We supply heavy fabrication shops with welding equipment. They ask for a floor-standing welding positioner with a chuck table, which tilts and turns a clamped workpiece so that every seam can be welded lying flat.

1. We will build 60 a year.
2. It carries 3,000 kg, with the centre of gravity 300 mm from the table's face and 200 mm off its centre, at every tilt angle.
3. The table tilts from level to upright, 90 degrees, in 40 s at most under that load.
4. It turns endlessly both ways, at any speed from 0.05 to 0.5 rpm under the same load.
5. Both motions hold their position when the power fails.
6. If the tilt jams or overruns, the drive must survive.
7. The table grips work from outside, 800 to 1,250 mm across, also when it is out of round or set off centre. It holds the full load with the table upright.
8. Customers' own straps and fixtures use M16 T-nuts to DIN 508. The table must take them.
9. With the table upright, work 1.6 m across turns clear of the floor and the machine.
10. With the table level, its face is no higher than 1.25 m, for loading by crane.
11. Table included, it stands within 2.1 by 1.8 m. Without work it weighs at most 2.5 t, the limit of many bay cranes.
12. It stands safely without floor anchors, loaded or empty, because shops move it between bays.
13. It returns 800 A of welding current at 35 % duty from the turning table to a fixed terminal, without using the bearings as the path.
14. The supply is 400 V, three phases, 50 Hz, from a 16 A socket. The welder works it by hand or foot, with an emergency stop in reach.
15. It works indoors among spatter and grinding dust.

## Design

**What the load asks**

1. The payload weighs 29.4 kN. With the table's face 208 mm from the tilt axis, its centre lies 508 mm out and 200 mm aside. That asks 29.4 × √(0.508² + 0.2²) = 16.1 kN m of the tilt. The machine's own weight and friction raise this to an estimated 18.8 kN m.
2. Turning with the table upright asks 29.4 × 0.2 = 5.9 kN m.
3. The other cases are work held upright by the clamps alone, and a tilt that runs into its stops.

**Keeping the table close to the tilt axis**

4. Every 100 mm between axis and face adds about 2.8 kN m to the tilt. A spindle in two spaced bearings would need that depth, so the table turns on a four-point slewing ring with a 400 mm raceway. The stack is then short: deck, seat ring, slewing ring and a 48 mm table.
5. The tilt axis stands 900 mm above the floor. The 1,600 mm table clears the floor by 100 mm when upright , and its level face is at 1,108 mm.

**Tilting from both sides**

6. A hydraulic cylinder would need a pump and load-holding valves. One gear sector in the middle would run through the space of the rotation drive, and one at the side would twist the cradle. Two sectors flank the cradle instead, each 45 mm wide, module 6, 144 teeth to the full circle. Two 18-tooth pinions on one shaft drive them.
7. The motor gives 15 N m. Through 400:1 in a double worm reducer and 8:1 in the open gears, at 44 % and 96 %, that is 15 × 3,200 × 0.44 × 0.96 = 20.3 kN m. The margin over 18.8 is only 1.08.
8. The shaft is 50 mm in the hubs and 70 mm on the long span to the far pinion. There it is (70/50)⁴ = 3.8 times stiffer in twist, so the far mesh takes more of its share.
9. The reducer is bolted to a closed box of plate between the walls, because its reaction would twist an open plate.
10. The cradle hangs on two hollow trunnions in self-aligning plain bearings. Half the weight and the larger share of the tooth force put an estimated 42 kN on one journal. The 100 mm body then sees 42 × 143 mm = 6.0 kN m at its flange, or 62 MPa.
11. A friction limiter in the reducer slips at an estimated 23 to 28 kN m at the table. Limit switches end the travel, and steel stops follow 2 degrees later at a radius of 300 mm. Limiter and load together press (28 + 16.4)/0.3 = 148 kN on them.

**Turning slowly and holding still**

12. A 1.1 kW motor on an inverter drives a 600:1 double worm reducer. A 17-tooth pinion meshes with the ring's 86 teeth, 3,035:1 in all. The estimated 8.5 kN m exceeds the 5.9 needed.
13. The main worm locks itself, but vibration can make it creep under an off-centre load, so its motor has a spring-applied brake. Even through worms without friction the load would bring only 5,900/3,035 = 1.9 N m to that brake, which holds 8. Without it the motor would end 23 mm short of the cradle's end wall. The brake adds 75 mm, so the wall is cut out round it, and 65 of its 100 mm remain, as high as the ribs. An estimated 18 kN bend this wall: in the cut, 9 kN × 95 mm over 14 cm³ is 61 MPa, and the wall sags by less than 0.1 mm more. The tilt's main worm passes about 55 % and may run back, so a spring-applied motor brake holds it.
14. Reducer, plate, bearing boss and pinion form one unit on two dowels, so a replacement needs no setting of the mesh.

**Gripping work that is not round**

15. A scroll chuck moves all its jaws together and can't hold work off centre. Four independent jaws can. Their bodies move along four pairs of T-slots, and a screw adds 24 mm each way.
16. At 250 N m on the key and a friction of 0.22, a jaw presses with 34 kN. Upright, the load adds about 15 kN to the lowest jaw. Its body holds 4 × 110 × 0.15 = 66 kN against 49.
17. The top jaw keeps 19.3 kN, or 7.7 kN of grip at a friction of 0.4. The toothed faces must sink into the work to reach that.

**Standing without anchors**

18. The legs reach forward to feet that end 1,305 mm ahead of the front wall. At any tilt the load's centre is at most 240 + 546 = 786 mm ahead of that wall.
19. Each leg is a box 60 by 100 mm. With the load to one side, the heavier front foot carries about 14.5 kN: × 1.1 m / 83 cm³ = 190 MPa, which calls for S355.

**Current and cables**

20. A copper ring behind the table runs on four sprung 200 A brushes in insulated holders. A 185 mm² cable leaves through the far trunnion to an insulated terminal.
21. The rotation motor's cable passes through the near trunnion, where it only twists. The tilt motor's cable enters the wall under the control box.

**Making 60 a year**

- Frame and cradle: laser-cut plate, sawn bar and tube, welded. This needs no patterns. The faces that set an axis are milled after welding: trunnion pads, ring seat and cheeks.
- Table: one S355 slab, flame cut and milled. 12 mm remain under the T-slots.
- Sectors, pinions and shafts: 42CrMo4, with hobbed and induction-hardened teeth.
- Jaw bodies: milled from continuously cast ductile iron. Jaws, nuts and screws are 42CrMo4.
- Covers, guards and control box: laser-cut sheet, bent where needed.
- Bought: motors, reducers, slewing ring, bearings, brushes, switchgear, pendant and pedal.

**Assembly and service**

1. Weld the frame, mill its pads and paint it. Lower in the tilt shaft with reducer and motor. Bolt its bearings first, then shim the reducer to the shaft.
2. Weld and machine the cradle; fit trunnions and sectors. Bolt the slewing ring to the table, lower it on, and fit the rotation drive and brushes from below.
3. Hang the cradle and shim the trunnion housings for backlash. Turn the sectors until both meshes bear, tighten them, then drill, ream and dowel the cheeks.
4. Fit hoods, jaws, control box, wiring and covers. Test under load.
5. In service, grease the trunnions and the ring. The brushes draw out past the motor.

**Check against the brief**

- Volume: the processes suit 60 a year.
- 3,000 kg at every angle: to be tested. By calculation the tilt's margin is only 1.08, so the reducer's maker must confirm the 44 % before release.
- Tilt time: to be tested under the same load. 1,400/3,200 = 0.44 rpm, or 34 s of the 40 allowed, if that thin margin holds.
- Turning speed: 0.05 to 0.55 rpm from 5 to 60 Hz, endlessly both ways, since no stop or cable crosses the slewing ring. Met at the fast end, where the torque falls to 8.5 × 50/60 = 7.1 kN m, still more than 5.9. Worms lose efficiency when they run slowly, so full load at the slow end is to be tested.
- Holding without power: to be tested under load. The rotation's main worm and the brakes on both motors should hold. Both brakes close when the supply fails or the emergency stop is pressed. With the supply on, the rotation's brake is open and the worm alone holds a standing table, so creep during welding is to be tested too. If it creeps, the controls must be changed to close that brake at every stop.
- Jam and overrun: to be tested. If one side takes the whole stop force, its pin sees an estimated 410 MPa.
- Grip range: met, about 700 to 1,400 mm.
- Full load upright: missed. The pull-out at a 1,134 mm grip is 29.4 × 0.203/1.134 = 5.3 kN against 7.7. At 800 mm it is 29.4 × 0.203/0.8 = 7.5, a margin of only 1.03. Hard work must also be strapped. So thin a margin on friction can drop soft work too, so before release the table must be given four hold-down clamps for its T-slots, each able to carry the 7.5 kN alone. How they reach over the work beside the jaws has to be worked out, since the T-slots run only under the jaws. Fresh grease raises the jaw force, so the key's torque is set after measuring it.
- M16 T-nuts: met. The 19 mm slots take the nut's 17.7 mm neck, and their 30 by 12 mm grooves its 28 by 10 mm base.
- 1.6 m work: met with the table upright, where the legs leave room for 1.78 m. On the way there it stays higher.
- Face height: met, 1,108 mm.
- Floor space: met, 1,865 by 1,600 mm.
- Mass: met by estimate, about 2,000 kg.
- No anchors: met. The load's centre stays 40 to 786 mm ahead of the front wall, and the feet reach from 1,305 ahead to 75 behind it. Sideways it is 200 mm off the middle, and the feet reach 488. Empty, the table alone holds the front down with about 700 kg × 0.315 m = 220 kg m. An estimated 500 kg behind the rear feet would bring 195 even if all of it stood at the rear cover, 0.39 m back.
- Welding return: met by rating, 800 A; heating to be tested.
- Supply and controls: the supply is met. The motors total 3.3 kW and take 5 + 2.8 = 7.8 A of the 16. Pendant and pedal plug in, and the pendant carries the emergency stop. Reach is still open: both leads are drawn only to the machine's rear, and must be made long enough for the welder's place.
- Dust and spatter: to be tested. Bearings are sealed, and the control box has a gasket and a filtered fan, but the gears run open behind sheet guards.

The model still lacks the four hold-down clamps and the longer leads for pendant and pedal.

Trade-offs I accept:

- Up to 0.6 mm of backlash at the slewing ring becomes 0.6 × 800/258 = 1.9 mm at the rim when an off-centre load passes over the top.
- The heavier leg bends by about 7 mm under full load, so the table leans slightly.
- Ten of the slewing ring's inner screws need an offset key, and one needs the brushes and insulators out.

design.py (build123d, millimetres) builds the pieces and their assembly, and ends with product, the parts list, where each made piece names the folder of its shop programs. Its other words: bodies: what moves as one, the first standing still; joins: how the copies of a body hold; joints: a tree, each at 0 in the pose drawn; stops: copies that meet at the end of a range; couples: gears, screws, belts and cables; followers: pushed along until they touch; cables: drawn only; order: each copy with the way it comes from, and how far; show: about six seconds of the product at work; carries: the load of its use; yearly: how many are made in a year; spec: the ratings, loads, sizes and flows of such a product; drives: what moves each axis; tools: tool points with their payload. Part 1 of 4:

FILE: design.py
"""Two-axis welding positioner, 3 t, with a four-jaw faceplate."""
from collections import namedtuple
from math import acos, asin, atan2, cos, degrees, hypot, pi, radians, sin, tan

from build123d import *


# ---------------------------------------------------------------- axes
AXIS_X, AXIS_Z = -240, 900
TILT, TILT_MAX = 84, 90
OVERRUN = 2                                     # from a limit switch to its steel stop
TURN = 29
FACE_W = 208                                    # tilt axis to the table's face

# ---------------------------------------------------------------- frame
HALF_W, WALL_T, REAR_X, TOP_Z = 475, 20, 465, 878
INSIDE = HALF_W - WALL_T
CREASE_Z, LEAN = 400, 33
FRONT_T, FRONT_BEND, SILL_Z, WINDOW_W = 12, 20, 465, 860
FOOT_T, FOOT_W, ANCHOR_D = 12, 86, 14
FRONT_FOOT_X, FRONT_FOOT_L, ANCHOR_EDGE = -1305, 195, 25
REAR_FOOT_X, REAR_FOOT_L = -95, 170
LEG_H, LEG_W, NOSE_X, NOSE_H, NOSE_L = 100, 60, -1240, 39, 135
LEG_TOP, LEG_Y = FOOT_T + LEG_H, HALF_W - LEG_W / 2
WEB_T, BAR_T, NOSE_BLOCK_L = 10, 15, 150        # the legs are boxes of plate and bar
BAR_W, BAR_L = LEG_W - WALL_T - WEB_T, REAR_X - NOSE_X - NOSE_BLOCK_L
GUSSET, GUSSET_T, GUSSET_TIP = 125, 12, 4
HOOK_T, HOOK_H, HOOK_STEM, HOOK_THROAT, HOOK_OUT, HOOK_ARM, HOOK_LIP, HOOK_FALL = 20, 82, 22, 16, 50, 22, 40, 10      # slung from these and round the legs
WELD_ROOM = 10                                  # beside a bead that is laid first
CROSS_W, CROSS_WALL, CROSS_R, CROSS_X = 60, 5, 10, 425  # rear cross member
CROSS_L = 2 * (HALF_W - LEG_W)
CABLE_HOLE, CABLE_HOLE_D = (285, 430), 32
TERMINAL = (20, 600)                            # welding return on the far wall
COVER_T, COVER_BEND, COVER_X, COVER_LIP = 3, 3, 265, 30   # top and rear covers
COVER_SCREW_Y = HALF_W - WALL_T / 2
TOP_SCREWS_X, REAR_SCREWS_Z = (295, 425), (90, 330, 570, 810)
VENT_L, VENT_W = 120, 8
VENTS = [(y, z) for y in (30, 180, 330) for z in range(230, 391, 20)]

# ---------------------------------------------------------------- trunnions
HOUSING_H, HOUSING_L, HOUSING_W, HOUSING_R, HOUSING_FOOT, HOUSING_FILLET = 70, 220, LEG_W, 68, 25, 8
HOUSING_SCREWS, HOUSING_SLIDE, HOUSING_BORE = [(-93, 0), (93, 0)], 3, 96        # slots take up the welded frame's width
# Seats and lips of both pads are milled after welding, in one setting, from a bar that lies in the bearing pads' bores: the two axes are parallel within 0.2.
PAD_T, PAD_LIP_L, PAD_LIP_H = 28, 20, 12        # the lip takes the 47 kN that push a housing down its pad
HOUSING_SHIM_T = 2                              # 0.1 more gives 0.07 more backlash; a pack of leaves from 0.1 to 1 is drawn as one
# Spherical plain bearings GE70 to ISO 12240-1 align themselves by 4 degrees.
JOURNAL_D, PLAIN_OD, PLAIN_INNER_W, PLAIN_OUTER_W, PLAIN_BALL_D, PLAIN_PRESS = 70, 105, 49, 40, 92, 0.02
GREASE_D, GREASE_GROOVE_W, GREASE_GROOVE_DEPTH = 4, 6, 1.5
# 42 kN on a journal bend its trunnion by 6.9 kN m at the flange: 62 MPa in the body, 33 kN on a screw that is drawn to 100.
TRUNNION_D, TRUNNION_STUB_D, TRUNNION_BORE, TRUNNION_OUT, TRUNNION_FILLET = 100, 90, 36, 10, 6
TRUNNION_FLANGE_D, TRUNNION_FLANGE_T, TRUNNION_PCD, TRUNNION_COLLAR_D, TRUNNION_COLLAR_L = 176, 22, 140, 78, 8
CAM_SCREW_R, CAM_SCREW_DEPTH = 27, 13
CAM_R, CAM_T, LOBE_AT, LOBE_R, LOBE_ANGLE = 55, 10, 44.5, 16, -102
SWITCH_LEAD = 9                                 # at each end of the tilt a plunger is 2.3 in, at the steel stop 3
SWITCH_ANGLES = (LOBE_ANGLE - SWITCH_LEAD, LOBE_ANGLE + TILT_MAX + SWITCH_LEAD)
ROLLER_AT, ROLLER_R, PLUNGER_TRAVEL = 62.5, 6, 5
SWITCH_AT, SWITCH_L, SWITCH_W, SWITCH_T, SWITCH_HOLES_AT, SWITCH_PITCH = 84, 50, 40, 18, 98, 25
SWITCH_PLATE_T, SWITCH_PLATE_R, SWITCH_PLATE_SPARE = 8, (78, 162), 16
SWITCH_SLOT_R, SWITCH_SLOT_ANGLES, SWITCH_SLOT_ARC, SWITCH_SLOT_W = 140, (-72, -40), 8, 12      # the plate is set round the cam and toward it

# ---------------------------------------------------------------- tilt gearing
MODULE, BACKLASH = 6, 0.25                      # off each wheel's teeth
SECTOR_Z, TILT_PINION_Z, SECTOR_T = 144, 18, 45
SECTOR_GAPS = (-54.5, -10.5)                    # the toothed arc ends in these gaps
SECTOR_TOP, SECTOR_NOTCH_R = (-280, 300), (TRUNNION_FLANGE_D + 0.1) / 2        # the trunnion's flange centres the sector
SECTOR_SCREWS = [(-130, -45), (130, -45), (250, -45), (-130, -155), (0, -155), (130, -155)]
SECTOR_DOWELS, SECTOR_DOWEL_D = [(65, -155), (190, -100)], 16       # with the table upright both stand above the walls, where a drill reaches them
SECTOR_WINDOW_D, SECTOR_WINDOW_R, SECTOR_WINDOW_ANGLES = 110, 295, (-58, -104)
MESH_ANGLE, TILT_CENTRES = -35.5, MODULE * (SECTOR_Z + TILT_PINION_Z) / 2
SHAFT_X, SHAFT_Z = AXIS_X + TILT_CENTRES * cos(radians(MESH_ANGLE)), AXIS_Z + TILT_CENTRES * sin(radians(MESH_ANGLE))
SHAFT_D, SHAFT_L, SHAFT_CHAMFER, SLIP = 50, 850, 1.5, 0.04
SHAFT_BODY_D, SHAFT_FILLET, SHAFT_BODY_GAP = 70, 5, 6       # the long span from the reducer to the far pinion is left thick
KEY_W, KEY_H, KEY_SEAT, KEY_RISE = 14, 9, 5.5, 3.8      # DIN 6885 keys, 14 x 9
PINION_KEY_L, REDUCER_KEY_L, ROTATION_KEY_L = 80, 180, 140
PINION_FACE, PINION_HUB_D, PINION_HUB_L = 50, 90, 35
TILT_REDUCER_Y = -135                           # as near the middle as the rotation drive allows
UNIT_SIDE, UNIT_PITCH, UNIT_FLANGE, UNIT_H, UNIT_RING_D, UNIT_SCREW_AT = 162, 130, 19, 59, 72, 52
# The bearing pad doubles the wall from the stop block to the drive plate, which it locates; it is welded all round, and in a slot on each side of the block.
BEARING_PAD_T, BEARING_PAD_HOLE, BEARING_PAD_MARGIN, BEARING_PAD_TOP, BEARING_PAD_NOSE = 25, 70, 90, 215, (-255, 50)      # about the shaft
SLOT_WELD, SLOT_WELD_PITCH = (70, 36), 132
# Drive plate, ribs and back are a closed box between the walls. Under the rated load the reducer on it moves by 0.3; the near mesh takes 58 %, with a face load
# factor of 1.25 and 1120 MPa on its flanks; a bearing unit carries 15 kN.
DRIVE_PLATE_T, DRIVE_PLATE_H, DRIVE_BACK_T, DRIVE_RIB_H, DRIVE_RIB_T = 20, 410, 12, 35, 20
DRIVE_RIB_Z, DRIVE_WEB_AT = 185, 118            # along the edges, and across on each side of the reducer's feet
# The reducer is shimmed and shifted onto the shaft as this lies in its two bearing units, and then bolted; the holes leave 3 each way.
FOOT_SHIM, FOOT_SHIM_SLOT, FOOT_SHIM_T, FOOT_HOLE_D, FOOT_WASHER_T, FOOT_ACCESS_D, ARM_ACCESS_D = 75, 21, 4, 22, 6, 48, 22
# The torque limiter's 28 kN m and the rated load together put 148 kN on the stops. On one side alone that is 410 MPa in the pin, 135 in the block,
# 260 in the bearing pad and 160 in the wall.
STOP_R, STOP_BLOCK, STOP_BLOCK_L, STOP_PIN_D, STOP_PIN_L = 300, (60, 80), 70, 60, 60
STOP_SHANK_D, STOP_SHANK_L, STOP_PRESS = 55, 44, 0.06
HOOD_R, HOOD_W, HOOD_LIP, HOOD_REACH, HOOD_NOTCH_R, HOOD_SPLIT, HOOD_NUTS = 76, 64, 49, 66, 47, 0.3, (14, 36)
ARM_T, ARM_BEND, ARM_W, ARM_SPAN, ARM_FOOT, ARM_SCREW_AT, ARM_SCREW_PITCH = 8, 12, 50, (-44, 72), 70, 50, 26

# ---------------------------------------------------------------- bought worm gear motors
Worm = namedtuple("Worm", "centres length top bottom width hub bore face spigot")
Drive = namedtuple("Drive", "main first offset flange_at flange_d motor_d motor_l input_way away ratios")
TILT_DRIVE = Drive(Worm(150, 340, 170, 230, 185, 200, 50, 250, 180), Worm(75, 172, 86, 119, 112, 120, 28, 140, 95),
                   275, 112, 160, 200, 390, (0, 0, 1), (0, -1, 0), (10, 40))
ROTATION_DRIVE = Drive(Worm(130, 292, 147, 187, 155, 170, 45, 250, 180), Worm(63, 144, 72, 102, 103, 112, 25, 110, 80),
                       245, 95, 140, 178, 400, (0, -1, 0), (0, 0, 1), (10, 60))
REDUCER_FEET, REDUCER_FOOT_T, REDUCER_FOOT_HOLE_D, REDUCER_FOOT_POCKET, REDUCER_FACE_PCD = (240, 145), 20, 18, (50, 44, 50), 215
# The tilt's first wheel drives the main worm through friction cones, which disc springs press and a ring nut sets to slip at 150 N m, within 10 %.
LIMITER_D, LIMITER_SPRINGS_L, LIMITER_NUT_D, LIMITER_NUT_L = 70, 10, 52, 14
TERMINAL_BOX, TERMINAL_BOX_H, TERMINAL_BOX_AT = 96, 48, 95

# ---------------------------------------------------------------- cradle
DECK_U, DECK_HALF, DECK_W, DECK_T = (-300, 480), 260, 46, 25
DECK_TOP = DECK_W + DECK_T
CHEEK_T, CHEEK_TOP = 20, 95
CHEEK = [(DECK_U[0], CHEEK_TOP), (DECK_U[0], -70), (-170, -195), (170, -195), (DECK_U[1], -60), (DECK_U[1], CHEEK_TOP)]
SECTOR_V = DECK_HALF + CHEEK_T
END_WALL_T, END_WALL_H, END_WALLS_U, RIB_H, RIBS_U = 20, 100, (-285, 465), 65, (-77, 77)
MOTOR_ROOM = 6                                  # round the rotation motor, whose brake reaches out past an end wall
COPE_V, COPE_L, COPE_H = 151, 84, 16            # a rib and its beads stop short of the inner ring's screws
SEAT_D, SEAT_BORE, SEAT_T, SEAT_SPIGOT, SEAT_HOLD_R = 400, 240, 22, 3, 137
RING_Z, ROTATION_PINION_Z, PINION_BEARING = 86, 17, 15      # teeth, teeth, degrees from the cradle's long axis
RING_OD, RING_ID, RACE_D, RING_H, RING_STEP, RING_FACE = 493, 307, 400, 60, 10, 50
OUTER_PCD, INNER_PCD, RING_BOLTS, RING_THREAD = 457, 343, 20, 32
KEY_HOLE_D, KEY_HOLE_ANGLE = 30, 135            # the outer ring's screws pass over this hole, to be tightened
GREASE_ANGLE, GUN_HOLE_R, GUN_HOLE_D = 171, 140, 22     # a grease gun reaches the inner ring's nipple through deck and seat ring
RING_W = DECK_TOP + SEAT_T
ROTATION_CENTRES = MODULE * (RING_Z + ROTATION_PINION_Z) / 2
# Reducer, plate, boss and pinion are one unit, which goes in from behind onto two dowels. The deck's dowel holes are reamed after welding, from the seat's
# spigot, and the plate's with its bore: the centres hold within 0.15, the backlash is 0.4 to 0.6, and nothing is set.
# The reducer alone locates the pinion shaft; the sealed bearing's outer ring floats in the boss.
ROLLER_BORE, ROLLER_OD, ROLLER_W, ROLLER_PRESS, ROLLER_PLAY = 55, 100, 31, 0.02, 0.02       # spherical roller bearing BS2-2211-2RS
CIRCLIP_GROOVE_D, CIRCLIP_GROOVE_W, CIRCLIP_T, CIRCLIP_D, CIRCLIP_LAND = 52, 2.15, 2, 62, 4.5       # DIN 471, 55 x 2
BOSS_D, BOSS_H, BOSS_FLANGE_D, BOSS_FLANGE_T, BOSS_PCD, BOSS_GAP = 124, 53, 172, 12, 148, 3
BOSS_SPIGOT_D, BOSS_SPIGOT_L, BOSS_BORE, BOSS_SEAT = 100, 10, 64, ROLLER_OD + ROLLER_PLAY
PINION_W, PINION_COLLAR_D, PINION_COLLAR_L, PINION_NECK_D = RING_W + RING_STEP, 64, 7, 54
REDUCER_PLATE, REDUCER_PLATE_T, REDUCER_RECESS = (292, 340), 20, 5
# The plate is cut back to this radius from the table's axis, so that the inner ring's screws are tightened with the drive in place: nine by a straight key,
# the others by an offset key, and the one under the motor's middle with brushes and insulators drawn out.
KEY_ROOM_R = 185
REDUCER_PLATE_SCREWS = [(u, v) for u in (-25, 115) for v in (-156, 156)]
REDUCER_DOWELS, REDUCER_DOWEL_D, REDUCER_DOWEL_L = [(45, -156), (45, 156)], 12, 40
END_WASHER_D, END_WASHER_T, END_SCREW_DEPTH = 62, 10, 34
GUARD_T, GUARD_BEND, GUARD_H, GUARD_AT, GUARD_W, GUARD_WING, GUARD_ANGLE = 2, 2, 82, 92, 96, 178, 60
GUARD_FOOT, GUARD_FOOT_W, GUARD_SCREWS = 30, 76, [(GUARD_AT + 19, -24), (GUARD_AT + 19, 24)]

# ---------------------------------------------------------------- welding return
RETURN_D, RETURN_BORE, RETURN_T, RETURN_SCREW_R, RETURN_SCREW_DEPTH = 270, 40, 10, 118, 13
BRUSH_D, BRUSH_L, BRUSH_PLAY, BRUSH_PITCH, BRUSHES_AT = 32, 45, 0.2, (58, 50), (0, 60)      # beside the motor, so that they draw out past it
HOLDER_D, HOLDER_L, HOLDER_STUD_L, HOLDER_NECK = 42, 120, 20, 4
PIGTAIL_D, PIGTAIL_SLOT_W = 8, 10               # the braid runs out along a slot, with slack for 12 of wear; the outer slots face sideways, clear of the seat ring
HOLDER_FLAT, HOLDER_FLAT_H, PIGTAIL_SCREW_Z, PIGTAIL_THREAD, PIGTAIL_LUG_T = 13, 36, 12, 12, 2      # its lug is screwed to this flat
SPRING_D, SPRING_WIRE, SPRING_L, SPRING_FREE, SPRING_COILS = 26, 2, 40, 62, 5
DECK_WINDOW, WINDOW_R = (112, 104), 20
INSULATOR, INSULATOR_AT, INSULATOR_T, INSULATOR_PITCH = (112, 30), 67, 20, 88       # two bars, clear of the ribs' beads
LINK, LINK_TONGUE, LINK_T, LINK_PITCH, LUG_T = (102, 96), (64, 144), 6, (44, 124), 5

# ---------------------------------------------------------------- table
TABLE_D, TABLE_T, TABLE_CHAMFER = 1600, 48, 4   # one slab, with no weld
SLOT_W, SLOT_PITCH, SLOT_FROM, SLOT_TO, ENTRY_D = 19, 90, 300, 740, 40
THROAT_DEPTH, GROOVE_W, GROOVE_DEPTH = 24, 30, 12       # DIN 650 T-slots for M16
FACE_HOLE_D, HOLD_D, TABLE_HOLD_R, TABLE_HOLD_ANGLE = 14, 9, 370, 135
SCRIBED, SCRIBE_DEPTH = range(285, 741, 65), 0.3
REGISTER_DEPTH, REGISTER_PLAY, TABLE_THREAD = 3, 0.1, 26

# ---------------------------------------------------------------- jaws
# 250 N m on the key press a jaw on with 34 kN. Upright, 3 t add 15 kN to the lowest jaw, whose body holds 66 kN on its four screws; the top jaw keeps 19 kN,
# and so 7.7 kN of grip, at a friction of 0.4, against 5.3 of pull-out. Its 30 points bear 1400 MPa when the jaw is closed, and sink into the work.
JAW_AT = 550
BODY_L, BODY_W, BODY_TOP_W, BODY_H, BODY_SKIRT = 120, 118, 72, 70, 30
BODY_BOLT_PITCH, BODY_SINK_D, BODY_SINK_Z = 84, 28, 35
BODY_KEYWAY_W, BODY_KEYWAY_H = 14, 5
GUIDE_W, GUIDE_FOOT_W, GUIDE_Z, GUIDE_FOOT_H, GUIDE_PLAY = 44, 56, 50, 10, 0.1
JAW_L, JAW_TOP, STEP_L = 118, 115, 42
RELIEF_D = 8                                                        # behind the face, for the work's edge; its floor is flush with the seat
TOOTH_Z, TOOTH_PITCH, TEETH, TOOTH_LAND, TOOTH_RAMP, TOOTH_ROOT_R = 80.5, 6.5, 6, 0.2, 30, 0.5      # right-angled teeth, the steep flank toward the table
FLUTE_D, FLUTES_Y, FLUTE_Z = 6, (-15, -5, 5, 15), 74                # they cut each tooth into five points
JAW_SCREW_Z, JAW_BUSH_D, JAW_BUSH_PITCH, JAW_BUSH_L, JAW_BUSH_SLOT = 27, 36, 1.5, 16, (5, 3)
JAW_BUSH_HEAD_D, JAW_BUSH_SINK_D, JAW_BUSH_SHANK, JAW_BUSH_RELIEF = 40, 41, 11, (33.7, 2.5)
JAW_JOURNAL_D, SOCKET, SOCKET_DEPTH, SOCKET_PILOT, SOCKET_PILOT_DEPTH = 25, 14, 18, 14.3, 21
JAW_THREAD_D, JAW_PITCH = 33, 2                                     # left hand: clockwise from outside closes the jaw
JAW_END_PLAY = 0.3                                                  # of the screw between its bushes, which go in with threadlocker
POCKET_L, POCKET_W, POCKET_R = 84, 45, 9
NUT_L, NUT_W, NUT_R, NUT_FLOOR, SPIGOT_D, SPIGOT_H = 36, 44, 9, 5, 28, 12
JAW_STROKE, JAW_BUSH_SEAT, JAW_BUSH_THREAD_L = (POCKET_L - NUT_L) / 2, POCKET_L / 2 + JAW_BUSH_SHANK, JAW_BUSH_SHANK - JAW_BUSH_RELIEF[1]

# ---------------------------------------------------------------- control box
BOX_X, BOX_Z, BOX_W, BOX_H, BOX_D = 232, 625, 250, 286, 150
BOX_T, BOX_BEND, BOX_GAP, BOX_RELIEF = 1.5, 1.5, 0.2, 0.5
BOX_FRAME_T, BOX_MARGIN, DOOR_T, DOOR_GAP = 4, 11, 2, 1.5
SEAT_LIP, DOOR_SEAT_T = 10, 3
SHELL_D = BOX_D - BOX_FRAME_T
OPENING = (BOX_W - 2 * BOX_MARGIN, BOX_H - 2 * BOX_MARGIN)
CLEAR = (OPENING[0] - 2 * SEAT_LIP, OPENING[1] - 2 * SEAT_LIP)
DOOR = (OPENING[0] - 2 * DOOR_GAP, OPENING[1] - 2 * DOOR_GAP)
GASKET_T, GASKET_W = 3, 4                                           # soft foam, squeezed by a third
LAMP_AT, LATCH_AT, PANEL_HOLE_D = (0, 86), (-90, 0), 16
HINGES_Y, HINGE_L, HINGE_R, HINGE_SCREW_Z, HINGE_SCREW_PITCH, DOOR_SWING = (-74, 74), 32, 4, 135, 18, 120
LATCH_CAM_L, LATCH_CAM_W, LATCH_CAM_T, LATCH_RAMP, LATCH_SQUARE, LATCH_BODY_L = 22, 17, 3, 1.4, 7, 6.9
LATCH_WING = (28, 3, 12)
INLET_AT, INLET_FLANGE, INLET_PITCH, INLET_HOLE_D = (-100, 76), 54, 42, 36
GLAND_HOLE_D = 20.5
SIDE_GLAND, BOTTOM_GLANDS = (-106, 26), [(104, 118), (104, 85)]
SOCKETS = [(-100, 36), (-68, 36)]                                   # for pendant and pedal
FAN_AT, FAN, FAN_T, FAN_PITCH, FAN_SLOTS = (-84, 94), 60, 15, 50, (-16, -8, 0, 8, 16)
BOX_VENTS, BOX_VENT = [(x, 90) for x in range(-70, 31, 10)], (4, 60)        # under the box
FILTER_T = 6                                                        # the fan blows in through it, and out at the vents
BOX_SCREWS = [(x, y) for x in (-60, 60) for y in (-100, 100)]
PANEL, PANEL_T, STANDOFF_L = (204, 236), 2, 10                      # mounting plate and all on it
STANDOFFS = [(-92, -51), (-92, 28), (92, -111), (92, 111)]
RAIL_H, RAIL_X, RAIL_L = 7.5, -37, 126                              # EN 60715 rails, 35 x 7.5
RAILS_Y = UPPER_RAIL, MIDDLE_RAIL, LOWER_RAIL = 79.5, -11.5, -91    # 21 free for wires above and below each row
INVERTER_AT, INVERTER, INVERTER_SCREWS = (66, 18), (68, 140, 126), [(-26, -64), (26, 64)]       # 50 and more free for air above and below
EARTH_STUD, FRAME_EARTH, DOOR_EARTH, EARTH_NOTCH_D = (52, -108), (44, 115), (84, 112), 20
Device = namedtuple("Device", "rail x width height depth poles")
POWER_SUPPLY, CONTROL_FUSES = Device(UPPER_RAIL, -82, 35, 81, 90, 3), Device(UPPER_RAIL, -55, 18, 81, 68, 2)
MAIN_BREAKER, PHASE_RELAY = Device(UPPER_RAIL, -18.5, 54, 81, 68, 3), Device(UPPER_RAIL, 17.5, 17.5, 81, 64, 3)
REVERSER, TERMINALS = Device(MIDDLE_RAIL, -20, 90, 58, 57, 10), Device(LOWER_RAIL, -82, 35, 46, 40, 7)
CONTACTOR, OVERLOAD = Device(LOWER_RAIL, -41.5, 45, 58, 57, 5), Device(LOWER_RAIL, 4, 45, 58, 65, 4)
SHOULDER, POLE_ROWS, WIRE_ENTRY = 0.72, 0.78, 0.45                  # of a device's depth, height and depth

PITCH = {4: 0.7, 5: 0.8, 6: 1, 8: 1.25, 10: 1.5, 12: 1.75, 16: 2}
CLEARANCE = {4: 4.5, 5: 5.5, 6: 6.6, 8: 9, 10: 11, 12: 13.5, 16: 17.5}
COUNTERSINK = {8: 18, 12: 27}
CLINCH_HOLE, STANDOFF_HOLE = 5.4, 7.1
UP, DOWN = (Align.CENTER, Align.CENTER, Align.MIN), (Align.CENTER, Align.CENTER, Align.MAX)
CUT = Mode.SUBTRACT


def polar(radius, angle, centre=(0, 0)):
    return (centre[0] + radius * cos(radians(angle)), centre[1] + radius * sin(radians(angle)))


def circle_of(radius, count, start=0):
    return [polar(radius, start + 360 * k / count) for k in range(count)]


def square_of(width, height=None, centre=(0, 0)):
    return [(centre[0] + i * width / 2, centre[1] + j * (height or width) / 2) for i in (-1, 1) for j in (-1, 1)]


def turned(point, angle, centre=(0, 0)):
    return polar(point[1], angle + 90, polar(point[0], angle, centre))


def on_pad(along, above):
    """A place on the side wall, measured from the tilt axis along and square to the trunnion pad."""
    return turned((along, above), LEAN, (AXIS_X, AXIS_Z))


def meshing(direction, wheel_angle, wheel_teeth, pinion_teeth):
    """The angle at which a pinion, lying in that direction from its wheel, meshes with it."""
    return direction + 180 - (180 - (direction - wheel_angle) * wheel_teeth) / pinion_teeth


def tip_radius(teeth):
    return MODULE * (teeth + 2) / 2


def core_depth(size, depth):
    """How deep the tap drill goes for a blind thread."""
    return depth + 3 * PITCH[size]


PAD_UNDER = -HOUSING_H - HOUSING_SHIM_T - PAD_T
SLOPE_AT, CREASE_BELOW = turned((-AXIS_X, CREASE_Z - AXIS_Z), -LEAN)
SLOPE_L, SILL_ALONG = PAD_UNDER - WELD_ROOM - CREASE_BELOW, (SILL_Z - CREASE_Z) / cos(radians(LEAN))
STOP_HALF = degrees(asin((STOP_BLOCK[1] + STOP_PIN_D) / 2 / STOP_R))
STOP_PINS = [polar(STOP_R, MESH_ANGLE + STOP_HALF + OVERRUN), polar(STOP_R, MESH_ANGLE - STOP_HALF - OVERRUN - TILT_MAX)]
STOP_AT = polar(STOP_R - TILT_CENTRES, MESH_ANGLE)      # from the shaft
SLOT_WELDS = [turned((0, s * SLOT_WELD_PITCH / 2), MESH_ANGLE, STOP_AT) for s in (-1, 1)]
DRIVE_BACK_H, DRIVE_WEB_L = 2 * DRIVE_RIB_Z, 2 * DRIVE_RIB_Z - DRIVE_RIB_T
PINION_V = SECTOR_V + (SECTOR_T - PINION_FACE) / 2
PINION_L = PINION_FACE + PINION_HUB_L
SHAFT_BODY = (SHAFT_BODY_GAP - PINION_V, -TILT_REDUCER_Y - TILT_DRIVE.main.hub / 2 - SHAFT_BODY_GAP)
KEY_ANGLES = (0, 180)                           # two keys in each hub: 120 MPa on the reducer's steel hub at its rated torque
SHAFT_KEYS = [*[(s * (PINION_V + PINION_L / 2), PINION_KEY_L) for s in (-1, 1)], (-TILT_REDUCER_Y, REDUCER_KEY_L)]
HOOD_Y, ARM_MIDDLE, ARM_BACK = PINION_V + PINION_FACE / 2, HOOD_R + ARM_T / 2, TILT_DRIVE.main.bottom + FOOT_SHIM_T
ARM_END, ARM_KNEE = (turned((ARM_MIDDLE, t), MESH_ANGLE) for t in ARM_SPAN)
ARM_HOLES = [turned((HOOD_R + ARM_T, s * t), MESH_ANGLE) for s in (-1, 1) for t in HOOD_NUTS]
ARM_SCREWS = [(s * HOOD_Y + k * ARM_SCREW_PITCH / 2, ARM_KNEE[1] + ARM_SCREW_AT) for s in (-1, 1) for k in (-1, 1)]
PINION_AT = polar(ROTATION_CENTRES, PINION_BEARING)
REDUCER_W = DECK_W - REDUCER_PLATE_T - ROTATION_DRIVE.main.width / 2
HOLLOW_TOP, HOLLOW_END = REDUCER_W + ROTATION_DRIVE.main.hub / 2, REDUCER_W - ROTATION_DRIVE.main.hub / 2
PINION_SHAFT_END = HOLLOW_END + 2
ROLLER_SEAT = PINION_W - PINION_COLLAR_L - ROLLER_W
BOSS_SCREWS, TRUNNION_SCREWS = circle_of(BOSS_PCD / 2, 4, 45), circle_of(TRUNNION_PCD / 2, 6)
CHEEK_THREADS, GUN_HOLE = SECTOR_SCREWS + [turned(p, LOBE_ANGLE) for p in TRUNNION_SCREWS], polar(GUN_HOLE_R, GREASE_ANGLE)
DECK_DOWELS = [(PINION_AT[0] + u, PINION_AT[1] + v) for u, v in REDUCER_DOWELS]
BACK_W = FACE_W - TABLE_T
RETURN_W = BACK_W + REGISTER_DEPTH
OUTER_HOLES, INNER_HOLES = circle_of(OUTER_PCD / 2, RING_BOLTS, 180 / RING_BOLTS), circle_of(INNER_PCD / 2, RING_BOLTS)
TABLE_HOLD_HOLES, SEAT_HOLD_HOLES = circle_of(TABLE_HOLD_R, 2, TABLE_HOLD_ANGLE), [polar(SEAT_HOLD_R, a) for a in (30, 150, 210, 330)]
BRUSHES, LINK_SCREWS, LINK_W = square_of(*BRUSH_PITCH, BRUSHES_AT), square_of(*LINK_PITCH, BRUSHES_AT), DECK_W - INSULATOR_T - LINK_T
INSULATOR_THREADS, INSULATOR_HOLES = square_of(*LINK_PITCH)[1::2], square_of(INSULATOR_PITCH, 2 * INSULATOR_AT)[1::2]
RETURN_SCREWS, CAM_SCREWS = circle_of(RETURN_SCREW_R, 4, 45), circle_of(CAM_SCREW_R, 3)
REDUCER_FACE_HOLES = circle_of(REDUCER_FACE_PCD / 2, 8, 22.5)
REDUCER_FOOT_HOLES = square_of(REDUCER_FEET[1], REDUCER_FEET[0], (TILT_REDUCER_Y, 0))
BODY_BOLTS = square_of(BODY_BOLT_PITCH, SLOT_PITCH)
DECK_THREADS = {12: [(PINION_AT[0] + u, PINION_AT[1] + v) for u, v in REDUCER_PLATE_SCREWS], 8: square_of(INSULATOR_PITCH, 2 * INSULATOR_AT, BRUSHES_AT),
                6: [turned(p, PINION_BEARING, PINION_AT) for p in GUARD_SCREWS]}
SWITCH_SCREWS = [turned((SWITCH_HOLES_AT, s * SWITCH_PITCH / 2), a) for a in SWITCH_ANGLES for s in (-1, 1)]
NEAR_THREADS = {8: [(BOX_X + x, BOX_Z + y) for x, y in BOX_SCREWS], 6: [(BOX_X + FRAME_EARTH[0], BOX_Z + FRAME_EARTH[1])]}
FAR_THREADS = {8: [polar(SWITCH_SLOT_R, a, (AXIS_X, AXIS_Z)) for a in SWITCH_SLOT_ANGLES], 12: [TERMINAL]}
COVER_THREAD = 12
TOP_COVER_HOLES = [(x, s * COVER_SCREW_Y) for x in TOP_SCREWS_X for s in (-1, 1)]
REAR_COVER_HOLES = [(s * COVER_SCREW_Y, z) for z in REAR_SCREWS_Z for s in (-1, 1)]
HINGE_SCREWS = [(y + s * HINGE_SCREW_PITCH / 2, HINGE_SCREW_Z) for y in HINGES_Y for s in (-1, 1)]
RAIL_SCREWS = [(RAIL_X + s * (RAIL_L / 2 - 14), y) for y in RAILS_Y for s in (-1, 1)]
DEVICE_SCREWS = [(INVERTER_AT[0] + x, INVERTER_AT[1] + y) for x, y in INVERTER_SCREWS]


# ---------------------------------------------------------------- features
def holes(points, diameter):
    """Round cut-outs in the sketch."""
    with Locations(*points):
        Circle(diameter / 2, mode=CUT)


def drilled(diameter, depth):
    """A blind hole with its drill point, down from each current location."""
    r = diameter / 2
    add(revolved([(0, 0), (r, 0), (r, -depth), (0, -depth - r / tan(radians(59)))]), mode=CUT)


def blind_thread(size, depth):
    Cylinder(size / 2, depth, align=DOWN, mode=CUT)
    drilled(size - PITCH[size], core_depth(size, depth))


def countersunk(size):
    CounterSinkHole(CLEARANCE[size] / 2, COUNTERSINK[size] / 2, counter_sink_angle=90)


def revolved(profile):
    """A solid about Z from (radius, z) points."""
    with BuildPart() as body:
        with BuildSketch(Plane.XZ):
            Polygon(*profile, align=None)
        revolve(axis=Axis.Z)
    return body.part


def bent_section(plane, middle_line, thickness, radius):
    """The section of bent sheet about its middle line."""
    with BuildSketch(plane) as section:
        with BuildLine():
            FilletPolyline(*middle_line, radius=radius + thickness / 2)
        trace(line_width=thickness)
    return section.sketch


def gear_outline(teeth):
    """Involute teeth of 20 degrees with the roots that a hob leaves, the first on +X."""
    pitch, pressure, corner = MODULE * teeth / 2, radians(20), 0.2 * MODULE
    base, tip, root = pitch * cos(pressure), tip_radius(teeth), pitch - 1.25 * MODULE
    sunk = pitch - root - corner
    land = (pi * MODULE / 2 + BACKLASH) / 2 - (pitch - root) * tan(pressure) - corner * tan(pi / 4 - pressure / 2)
    involute = lambda r: tan(a := acos(base / r)) - a
    half = lambda r: degrees((pi * MODULE / 2 - BACKLASH) / (2 * pitch) + involute(pitch) - involute(r))
    fillet_points = []
    for a in map(radians, (0, 20, 38, 52, 62, 70)):
        x, y = sunk * tan(a) + corner * sin(a), pitch - sunk - corner * cos(a)
        fillet_points.append((hypot(x, y), 180 / teeth - degrees(atan2(x, y) - (sunk * tan(a) - land) / pitch)))
    start = fillet_points[-1][0]
    flank = [fillet_points[-1], *[(r := start + (tip - start) * (k / 5) ** 1.5, half(r)) for k in range(1, 6)]]
    foot, edges = fillet_points[0][1], []
    for k in range(teeth):
        a, b = 360 * k / teeth, 360 * (k + 1) / teeth
        edges += [Edge.make_spline([Vector(polar(r, a + side * off)) for r, off in curve]) for side in (-1, 1) for curve in (fillet_points, flank)]
        edges.append(Edge.make_three_point_arc(polar(tip, a - half(tip)), polar(tip, a), polar(tip, a + half(tip))))
        edges.append(Edge.make_three_point_arc(polar(root, a + foot), polar(root, (a + b) / 2), polar(root, b - foot)))
    return Face(Wire(edges))


def tooth_gaps(teeth):
    with BuildSketch() as gaps:
        Circle(tip_radius(teeth) + 1)
        add(gear_outline(teeth), mode=CUT)
    return gaps.sketch


def keyseat(shaft_d, middle, length):
    """A closed keyseat on the +X side of a shaft along Z."""
    with BuildSketch(Plane.YZ.offset(shaft_d / 2 - KEY_SEAT)) as seat:
        with Locations((0, middle)):
            SlotOverall(length, KEY_W, rotation=90)
    return seat.sketch


# ---------------------------------------------------------------- frame
def leg_outline(end):
    return [(end, LEG_TOP), (NOSE_X + NOSE_L, LEG_TOP), (NOSE_X, FOOT_T + NOSE_H), (NOSE_X, FOOT_T), (end, FOOT_T)]


COVER_THREADS = [*[((x, TOP_Z, WALL_T / 2), (0, 1, 0)) for x in TOP_SCREWS_X], *[((REAR_X, z, WALL_T / 2), (1, 0, 0)) for z in REAR_SCREWS_Z]]


def side_plate(threads):
    pad_end = (TOP_Z - on_pad(0, PAD_UNDER)[1]) / sin(radians(LEAN))
    with BuildPart() as plate:
        with BuildSketch():
            Polygon(*leg_outline(REAR_X)[1:], (REAR_X, TOP_Z), on_pad(pad_end, PAD_UNDER), on_pad(SLOPE_AT, PAD_UNDER),
                    (0, CREASE_Z), (0, LEG_TOP), align=None)
            holes([CABLE_HOLE], CABLE_HOLE_D)
            for size, points in threads.items():
                holes(points, size)
        extrude(amount=WALL_T)
        with Locations(*[Plane(place, z_dir=outward) for place, outward in COVER_THREADS]):
            blind_thread(6, COVER_THREAD)
    return plate.part


def make_near_side_plate():
    return side_plate(NEAR_THREADS)


def make_far_side_plate():
    return side_plate(FAR_THREADS)


def make_leg_web():
    with BuildPart() as web:
        with BuildSketch():
            Polygon(*leg_outline(REAR_X), align=None)
        extrude(amount=WEB_T)
    return web.part


def make_leg_nose():
    with BuildPart() as nose:
        with BuildSketch():
            Polygon(*leg_outline(NOSE_X + NOSE_BLOCK_L), align=None)
        extrude(amount=BAR_W)
    return nose.part


def make_leg_bar():
    with BuildPart() as bar:
        Box(BAR_L, BAR_W, BAR_T)
    return bar.part


def make_front_wall():
    knee = (FRONT_T / 2, CREASE_Z + FRONT_T / 2 * tan(radians(LEAN / 2)))
    slope = Plane(origin=(0, 0, CREASE_Z), x_dir=(0, 1, 0), z_dir=(cos(radians(LEAN)), 0, sin(radians(LEAN))))
    with BuildPart() as wall:
        line = [(FRONT_T / 2, FOOT_T), knee, on_pad(SLOPE_AT + FRONT_T / 2, PAD_UNDER - WELD_ROOM)]
        extrude(bent_section(Plane.XZ, line, FRONT_T, FRONT_BEND), amount=INSIDE, both=True)
        with BuildSketch(slope):                # window for the cradle and its sectors
            with Locations((0, SILL_ALONG)):
                Rectangle(WINDOW_W, SLOPE_L, align=(Align.CENTER, Align.MIN))
        extrude(amount=2 * FRONT_T, both=True, mode=CUT)
        with Locations((0, -LEG_Y, 0), (0, LEG_Y, 0)):      # the legs run through
            Box(4 * FRONT_T, LEG_W, LEG_TOP, align=UP, mode=CUT)
    return wall.part


def make_gusset():
    with BuildPart() as gusset:
        with BuildSketch():
            Polygon((0, 0), (0, GUSSET), (-GUSSET_TIP, GUSSET), (-GUSSET, GUSSET_TIP), (-GUSSET, 0), align=None)
        extrude(amount=GUSSET_T)
    return gusset.part


def foot(length, anchors):
    with BuildPart() as plate:
        with BuildSketch():
            RectangleRounded(length, FOOT_W, 2, align=(Align.MIN, Align.CENTER))
            if anchors:
                holes(anchors, ANCHOR_D)
        extrude(amount=FOOT_T)
    return plate.part


def make_front_foot():
    return foot(FRONT_FOOT_L, [(ANCHOR_EDGE, 0)])


def make_rear_foot():
    return foot(REAR_FOOT_L, [])


def make_lifting_hook():
    throat = HOOK_STEM + HOOK_THROAT
    with BuildPart() as hook:
        with BuildSketch() as outline:
            Polygon((0, 0), (0, -HOOK_H), (HOOK_STEM / 2, -HOOK_H), (HOOK_STEM, HOOK_STEM / 2 - HOOK_H), (HOOK_STEM, -HOOK_ARM),
                    (throat, -HOOK_ARM), (throat, -HOOK_LIP), (HOOK_OUT, -HOOK_LIP), (HOOK_OUT - 4, -HOOK_FALL), align=None)
            fillet([v for v in outline.vertices() if abs(v.Y + HOOK_ARM) < 0.01], 6)
        extrude(amount=HOOK_T)
    return hook.part


def make_cross_member():
    with BuildPart() as tube:
        with BuildSketch(Plane.XZ):
            RectangleRounded(CROSS_W, LEG_H, CROSS_R)
            RectangleRounded(CROSS_W - 2 * CROSS_WALL, LEG_H - 2 * CROSS_WALL, CROSS_R - CROSS_WALL, mode=CUT)
        extrude(amount=CROSS_L / 2, both=True)
    return tube.part


def make_drive_plate():
    with BuildPart() as plate:
        with BuildSketch():
            Rectangle(2 * INSIDE, DRIVE_PLATE_H)
            holes(REDUCER_FOOT_HOLES, FOOT_HOLE_D)
            holes(ARM_SCREWS, CLEARANCE[8])
        extrude(amount=DRIVE_PLATE_T)
    return plate.part


def make_drive_rib():
    with BuildPart() as rib:
        Box(2 * INSIDE, DRIVE_RIB_T, DRIVE_RIB_H, align=UP)
    return rib.part


def make_drive_web():
    with BuildPart() as web:
        Box(DRIVE_WEB_L, DRIVE_RIB_T, DRIVE_RIB_H, align=UP)
    return web.part


def make_drive_back():
    """Washers, screws and their key go in through its holes."""
    with BuildPart() as back:
        with BuildSketch():
            Rectangle(2 * INSIDE, DRIVE_BACK_H)
            holes(REDUCER_FOOT_HOLES, FOOT_ACCESS_D)
            with Locations(*[(s * HOOD_Y, ARM_KNEE[1] + ARM_SCREW_AT) for s in (-1, 1)]):
                SlotCenterToCenter(ARM_SCREW_PITCH, ARM_ACCESS_D, mode=CUT)
        extrude(amount=DRIVE_BACK_T)
    return back.part


def make_bearing_pad():
    """About the tilt shaft, +X to the rear."""
    margin, top, nose = BEARING_PAD_MARGIN, BEARING_PAD_TOP, BEARING_PAD_NOSE
    with BuildPart() as pad:
        with BuildSketch() as outline:
            Polygon((-margin, -margin), (ARM_BACK, -margin), (ARM_BACK, top), (nose[0], top), nose, align=None)
            fillet([v for v in outline.vertices() if v.X < 0], 20)
            with Locations(*SLOT_WELDS):
                SlotOverall(*SLOT_WELD, rotation=MESH_ANGLE, mode=CUT)
            holes([(0, 0)], BEARING_PAD_HOLE)
            holes(square_of(UNIT_PITCH), 16)
        extrude(amount=BEARING_PAD_T)
    return pad.part


def make_trunnion_pad():
    with BuildPart() as pad:
        with BuildSketch():
            Rectangle(HOUSING_L, HOUSING_W)
            holes(HOUSING_SCREWS, 16)
        extrude(amount=PAD_T)
        with Locations((-HOUSING_L / 2, 0)):
            Box(PAD_LIP_L, HOUSING_W, PAD_T + PAD_LIP_H, align=(Align.MAX, Align.CENTER, Align.MIN))
    return pad.part


def make_housing_shim():
    """Open to one side, so that leaves slide in and out with the screws slack."""
    with BuildPart() as shim:
        with BuildSketch():
            Rectangle(HOUSING_L - 2, HOUSING_W)
            with Locations(*[(x, HOUSING_W / 2) for x, _ in HOUSING_SCREWS]):
                SlotCenterToCenter(HOUSING_W, CLEARANCE[16], rotation=90, mode=CUT)
        extrude(amount=HOUSING_SHIM_T)
    return shim.part


def make_stop_block():
    with BuildPart() as block:
        Box(*STOP_BLOCK, STOP_BLOCK_L)
    return block.part


def make_top_cover():
    flat_from = COVER_X + COVER_T + COVER_BEND
    with BuildPart() as cover:
        with BuildSketch():
            with Locations((flat_from, 0)):
                Rectangle(REAR_X + COVER_T - flat_from, 2 * HALF_W, align=(Align.MIN, Align.CENTER))
            holes(TOP_COVER_HOLES, CLEARANCE[6])
        extrude(amount=COVER_T)
        lip = [(COVER_X + COVER_T / 2, COVER_T - COVER_LIP), (COVER_X + COVER_T / 2, COVER_T / 2), (flat_from + 5, COVER_T / 2)]
        extrude(bent_section(Plane.XZ, lip, COVER_T, COVER_BEND), amount=INSIDE - 2, both=True)
    return cover.part


def make_rear_cover():
    with BuildPart() as cover:
        with BuildSketch():
            with Locations((0, FOOT_T)):
                RectangleRounded(2 * HALF_W, TOP_Z - FOOT_T, 2, align=(Align.CENTER, Align.MIN))
            holes(REAR_COVER_HOLES, CLEARANCE[6])
            with Locations(*VENTS):
                SlotOverall(VENT_L, VENT_W, mode=CUT)
        extrude(amount=COVER_T)
    return cover.part


# ---------------------------------------------------------------- tilt joint
def housing_outline(stock=0):
    shoulder = HOUSING_FOOT - HOUSING_H
    with BuildSketch() as outline:
        with Locations((0, shoulder)):
            Rectangle(HOUSING_L + 2 * stock, HOUSING_FOOT + stock, align=(Align.CENTER, Align.MAX))
        Rectangle(2 * HOUSING_R, -shoulder, align=(Align.CENTER, Align.MAX))
        Circle(HOUSING_R)
        fillet([v for v in outline.vertices() if abs(v.Y - shoulder) < 0.01 and abs(v.X) < HOUSING_R + 1], HOUSING_FILLET)
    return outline.sketch


def make_trunnion_housing():
    """The bearing goes in from -Z, up to the shoulder on the outer side."""
    seat, bore, side = (PLAIN_OD - PLAIN_PRESS) / 2, HOUSING_BORE / 2, HOUSING_W / 2
    with BuildPart() as housing:
        extrude(housing_outline(), amount=side, both=True)
        add(revolved([(0, -side), (seat + 1, -side), (seat, 1 - side), (seat, PLAIN_OUTER_W / 2), (bore, PLAIN_OUTER_W / 2), (bore, side), (0, side)]), mode=CUT)
        with BuildSketch(Plane.XZ.offset(HOUSING_H)):
            with Locations(*HOUSING_SCREWS):
                SlotCenterToCenter(2 * HOUSING_SLIDE, CLEARANCE[16], rotation=90)
        extrude(amount=-HOUSING_FOOT, mode=CUT)
        with Locations(Plane((0, HOUSING_R, 0), z_dir=(0, 1, 0))):      # grease nipple, M8 x 1
            Cylinder(4, HOUSING_R - seat + 2, align=DOWN, mode=CUT)
    return housing.part


TRUNNION_SHOULDER = LEG_Y - PLAIN_INNER_W / 2 - SECTOR_V
TRUNNION_END = HALF_W + TRUNNION_OUT - SECTOR_V


def make_trunnion():
    stub, body, journal, bore = (TRUNNION_STUB_D - REGISTER_PLAY) / 2, TRUNNION_D / 2, (JOURNAL_D + PLAIN_PRESS) / 2, TRUNNION_BORE / 2
    flange, collar, neck = TRUNNION_FLANGE_D / 2, TRUNNION_COLLAR_D / 2, TRUNNION_SHOULDER - TRUNNION_COLLAR_L
    with BuildPart() as trunnion:
        with BuildSketch(Plane.XZ) as profile:
            Polygon((bore + 2, -CHEEK_T), (stub - 1, -CHEEK_T), (stub, 1 - CHEEK_T), (stub, 0), (flange, 0), (flange, TRUNNION_FLANGE_T - 1),
                    (flange - 1, TRUNNION_FLANGE_T), (body, TRUNNION_FLANGE_T), (body, neck - 1), (body - 1, neck), (collar, neck), (collar, TRUNNION_SHOULDER),
                    (journal, TRUNNION_SHOULDER), (journal, TRUNNION_END - 2), (journal - 1, TRUNNION_END), (bore + 2, TRUNNION_END),
                    (bore, TRUNNION_END - 2), (bore, 2 - CHEEK_T), align=None)
            fillet(profile.vertices().sort_by_distance((body, TRUNNION_FLANGE_T, 0))[0], TRUNNION_FILLET)
        revolve(axis=Axis.Z)
        with Locations(*TRUNNION_SCREWS):
            Cylinder(CLEARANCE[16] / 2, TRUNNION_FLANGE_T, align=UP, mode=CUT)
        with Locations(*[(x, y, TRUNNION_END) for x, y in CAM_SCREWS]):
            blind_thread(6, CAM_SCREW_DEPTH)
    return trunnion.part


def sector_blank(stock=0):
    front, rear = (360 * gap / SECTOR_Z for gap in SECTOR_GAPS)
    tip, heel = tip_radius(SECTOR_Z) + stock, tip_radius(SECTOR_Z) - 5 * MODULE
    with BuildSketch() as blank:
        with BuildLine():
            Polyline(polar(tip, rear), polar(heel, rear), (SECTOR_TOP[1], 0), (SECTOR_TOP[0], 0), polar(heel, front), polar(tip, front))
            CenterArc((0, 0), tip, front, rear - front)
        make_face()
        Circle(SECTOR_NOTCH_R - stock, mode=CUT)
        holes([polar(SECTOR_WINDOW_R, a) for a in SECTOR_WINDOW_ANGLES], SECTOR_WINDOW_D)
    return blank.sketch


def make_sector():
    gaps = tooth_gaps(SECTOR_Z)
    with BuildPart() as sector:
        with BuildSketch():
            add(sector_blank())
            add(gaps, mode=CUT)
            holes(SECTOR_SCREWS, CLEARANCE[16])
            holes(SECTOR_DOWELS, SECTOR_DOWEL_D)
            holes(STOP_PINS, STOP_SHANK_D)
        extrude(amount=SECTOR_T)
    return sector.part

def make_stop_pin():
    r, shank = STOP_PIN_D / 2, (STOP_SHANK_D + STOP_PRESS) / 2
    return revolved([(0, -STOP_SHANK_L), (shank - 1, -STOP_SHANK_L), (shank, 3 - STOP_SHANK_L), (shank, 0), (r, 0), (r, STOP_PIN_L - 1), (r - 1, STOP_PIN_L), (0, STOP_PIN_L)])


def make_tilt_shaft():
    with BuildPart() as shaft:
        Cylinder((SHAFT_D - SLIP) / 2, SHAFT_L)
        with Locations((0, 0, SHAFT_BODY[0])):
            Cylinder(SHAFT_BODY_D / 2, SHAFT_BODY[1] - SHAFT_BODY[0], align=UP)
        fillet([e for e in shaft.edges().filter_by(GeomType.CIRCLE) if e.radius < SHAFT_D / 2 and abs(e.arc_center.Z) < PINION_V], SHAFT_FILLET)
        chamfer([e for e in shaft.edges().filter_by(GeomType.CIRCLE) if e.radius > SHAFT_BODY_D / 2 - 1 or abs(e.arc_center.Z) > PINION_V], SHAFT_CHAMFER)
        for angle in KEY_ANGLES:
            for middle, length in SHAFT_KEYS:
                extrude(Rot(0, 0, angle) * keyseat(SHAFT_D, middle, length), amount=KEY_H, mode=CUT)
    return shaft.part


def make_tilt_pinion():
    bore, hub = SHAFT_D / 2, PINION_HUB_D / 2
    with BuildPart() as pinion:
        extrude(gear_outline(TILT_PINION_Z), amount=PINION_FACE, dir=(0, 0, 1))
        add(revolved([(0, PINION_FACE), (hub, PINION_FACE), (hub, PINION_L - 1), (hub - 1, PINION_L), (0, PINION_L)]))
        add(revolved([(0, 0), (bore + 1, 0), (bore, 1), (bore, PINION_L - 1), (bore + 1, PINION_L), (0, PINION_L)]), mode=CUT)
        Box(SHAFT_D + 2 * KEY_RISE, KEY_W, PINION_L, align=UP, mode=CUT)
        with Locations(Plane((hub, 0, PINION_L - PINION_HUB_L / 2), z_dir=(1, 0, 0))):
            Cylinder(5, hub - bore, align=DOWN, mode=CUT)
    return pinion.part


HOOD_CORNER = GUARD_T + GUARD_BEND + BOX_RELIEF


def make_hood_half():
    """About the tilt shaft, which lies along Z; the sector comes in from -X."""
    middle, side = HOOD_R - GUARD_T / 2, (HOOD_W - GUARD_T) / 2
    with BuildPart() as hood:
        line = [(HOOD_SPLIT, -side), (middle, -side), (middle, side), (HOOD_SPLIT, side)]
        extrude(bent_section(Plane.YZ.offset(-HOOD_LIP), line, GUARD_T, GUARD_BEND), amount=HOOD_LIP + HOOD_R - HOOD_CORNER, dir=(1, 0, 0))
        line = [(0, middle), (middle, middle), (middle, HOOD_SPLIT)]
        extrude(bent_section(Plane.XY, line, GUARD_T, GUARD_BEND), amount=HOOD_W / 2 - HOOD_CORNER, both=True)
        with Locations((0, HOOD_SPLIT, -side), (0, HOOD_SPLIT, side)):      # the sides reach past the nip
            Box(HOOD_REACH, HOOD_R - HOOD_CORNER - 1 - HOOD_SPLIT, GUARD_T, align=(Align.MAX, Align.MIN, Align.CENTER))
        Cylinder(HOOD_NOTCH_R, HOOD_W, mode=CUT)
        with Locations(*[(middle, y) for y in HOOD_NUTS]):
            Cylinder(CLINCH_HOLE / 2, GUARD_T, rotation=(0, 90, 0), mode=CUT)
    return hood.part


def make_hood_arm():
    foot = ARM_BACK - ARM_T / 2
    with BuildPart() as arm:
        line = [ARM_END, ARM_KNEE, (foot, ARM_KNEE[1]), (foot, ARM_KNEE[1] + ARM_FOOT)]
        extrude(bent_section(Plane.XY, line, ARM_T, ARM_BEND), amount=ARM_W / 2, both=True)
        with Locations(*[Plane((x, y, 0), z_dir=(*polar(1, MESH_ANGLE), 0)) for x, y in ARM_HOLES]):
            Cylinder(CLEARANCE[4] / 2, ARM_T, align=DOWN, mode=CUT)
        with Locations(*[(foot, ARM_KNEE[1] + ARM_SCREW_AT, s * ARM_SCREW_PITCH / 2) for s in (-1, 1)]):
            Cylinder(4, ARM_T, rotation=(0, 90, 0), mode=CUT)
    return arm.part


def make_limit_cam():
    with BuildPart() as cam:
        with BuildSketch():
            Circle(CAM_R)
            with Locations((LOBE_AT, 0)):
                Circle(LOBE_R)
            holes([(0, 0)], TRUNNION_BORE)
            holes(CAM_SCREWS, CLEARANCE[6])
        extrude(amount=CAM_T)
    return cam.part


def make_switch_plate():
    first, last = SWITCH_ANGLES[0] - SWITCH_PLATE_SPARE, SWITCH_ANGLES[1] + SWITCH_PLATE_SPARE
    inner, outer = SWITCH_PLATE_R
    with BuildPart() as plate:
        with BuildSketch() as outline:
            with BuildLine():
                for r in SWITCH_PLATE_R:
                    CenterArc((0, 0), r, first, last - first)
                for a in (first, last):
                    Line(polar(inner, a), polar(outer, a))
            make_face()
            fillet(outline.vertices(), 6)
            for a in SWITCH_SLOT_ANGLES:
                SlotArc(Edge.make_circle(SWITCH_SLOT_R, start_angle=a - SWITCH_SLOT_ARC / 2, end_angle=a + SWITCH_SLOT_ARC / 2), SWITCH_SLOT_W, mode=CUT)
            holes(SWITCH_SCREWS, 5)
        extrude(amount=SWITCH_PLATE_T)
    return plate.part


# ---------------------------------------------------------------- cradle
def make_deck():
    with BuildPart() as deck:
        with BuildSketch():
            with Locations((DECK_U[0], 0)):
                Rectangle(DECK_U[1] - DECK_U[0], 2 * DECK_HALF, align=(Align.MIN, Align.CENTER))
            with Locations(BRUSHES_AT):
                RectangleRounded(*DECK_WINDOW, WINDOW_R, mode=CUT)
            holes([polar(OUTER_PCD / 2, KEY_HOLE_ANGLE)], KEY_HOLE_D)
            holes(SEAT_HOLD_HOLES, HOLD_D)
            holes([GUN_HOLE], GUN_HOLE_D)
            holes([PINION_AT], BOSS_FLANGE_D + 2 * BOSS_GAP)
            holes(DECK_DOWELS, REDUCER_DOWEL_D)
            holes(INNER_HOLES, 27)              # the heads of the inner ring's screws lie in these
            for size, points in DECK_THREADS.items():
                holes(points, size)
        extrude(amount=DECK_T)
    return deck.part


def make_cheek():
    with BuildPart() as cheek:
        with BuildSketch():
            Polygon(*CHEEK, align=None)
            holes([(0, 0)], TRUNNION_STUB_D)
            holes(CHEEK_THREADS, 16)
            holes(SECTOR_DOWELS, SECTOR_DOWEL_D)
        extrude(amount=CHEEK_T)
    return cheek.part


def make_end_wall():
    """Cut out for the rotation motor; both walls are alike."""
    motor_v, motor_w = PINION_AT[1] - ROTATION_DRIVE.offset, REDUCER_W - ROTATION_DRIVE.first.centres
    with BuildPart() as wall:
        Box(END_WALL_T, 2 * DECK_HALF, END_WALL_H)
        with Locations((0, motor_v, motor_w - DECK_W + END_WALL_H / 2)):
            Cylinder(ROTATION_DRIVE.motor_d / 2 + MOTOR_ROOM, 2 * END_WALL_T, rotation=(0, 90, 0), mode=CUT)
    return wall.part


def make_cradle_rib():
    """Its edge on y = 0 meets the deck from below."""
    with BuildPart() as rib:
        with BuildSketch():
            Rectangle(2 * DECK_HALF, RIB_H, align=(Align.CENTER, Align.MAX))
            with Locations((-COPE_V, 0), (COPE_V, 0)):
                SlotOverall(COPE_L, 2 * COPE_H, mode=CUT)
        extrude(amount=END_WALL_T)
    return rib.part


def make_seat_ring():
    spigot, top = (RING_ID - REGISTER_PLAY) / 2, SEAT_T + SEAT_SPIGOT
    with BuildPart() as seat:
        add(revolved([(SEAT_BORE / 2, 0), (SEAT_D / 2, 0), (SEAT_D / 2, SEAT_T), (spigot, SEAT_T), (spigot, top - 1), (spigot - 1, top), (SEAT_BORE / 2, top)]))
        with Locations(*INNER_HOLES):
            Cylinder(CLEARANCE[16] / 2, SEAT_T, align=UP, mode=CUT)
        with Locations(*SEAT_HOLD_HOLES):       # held by these while its seat is cut
            Cylinder(HOLD_D / 2, top, align=UP, mode=CUT)
        with Locations(GUN_HOLE):
            Cylinder(GUN_HOLE_D / 2, top, align=UP, mode=CUT)
    return seat.part


def make_bearing_boss():
    bore, seat, spigot, rim, flange = BOSS_BORE / 2, BOSS_SEAT / 2, (BOSS_SPIGOT_D - SLIP) / 2, BOSS_D / 2, BOSS_FLANGE_D / 2
    with BuildPart() as boss:
        add(revolved([(bore, -BOSS_SPIGOT_L), (spigot - 1, -BOSS_SPIGOT_L), (spigot, 1 - BOSS_SPIGOT_L), (spigot, 0), (flange, 0), (flange, BOSS_FLANGE_T),
                      (rim, BOSS_FLANGE_T), (rim, BOSS_H - 1), (rim - 1, BOSS_H), (seat + 1, BOSS_H), (seat, BOSS_H - 1), (seat, BOSS_FLANGE_T), (bore, BOSS_FLANGE_T)]))
        with Locations(*BOSS_SCREWS):
            Cylinder(CLEARANCE[12] / 2, BOSS_FLANGE_T, align=UP, mode=CUT)
    return boss.part
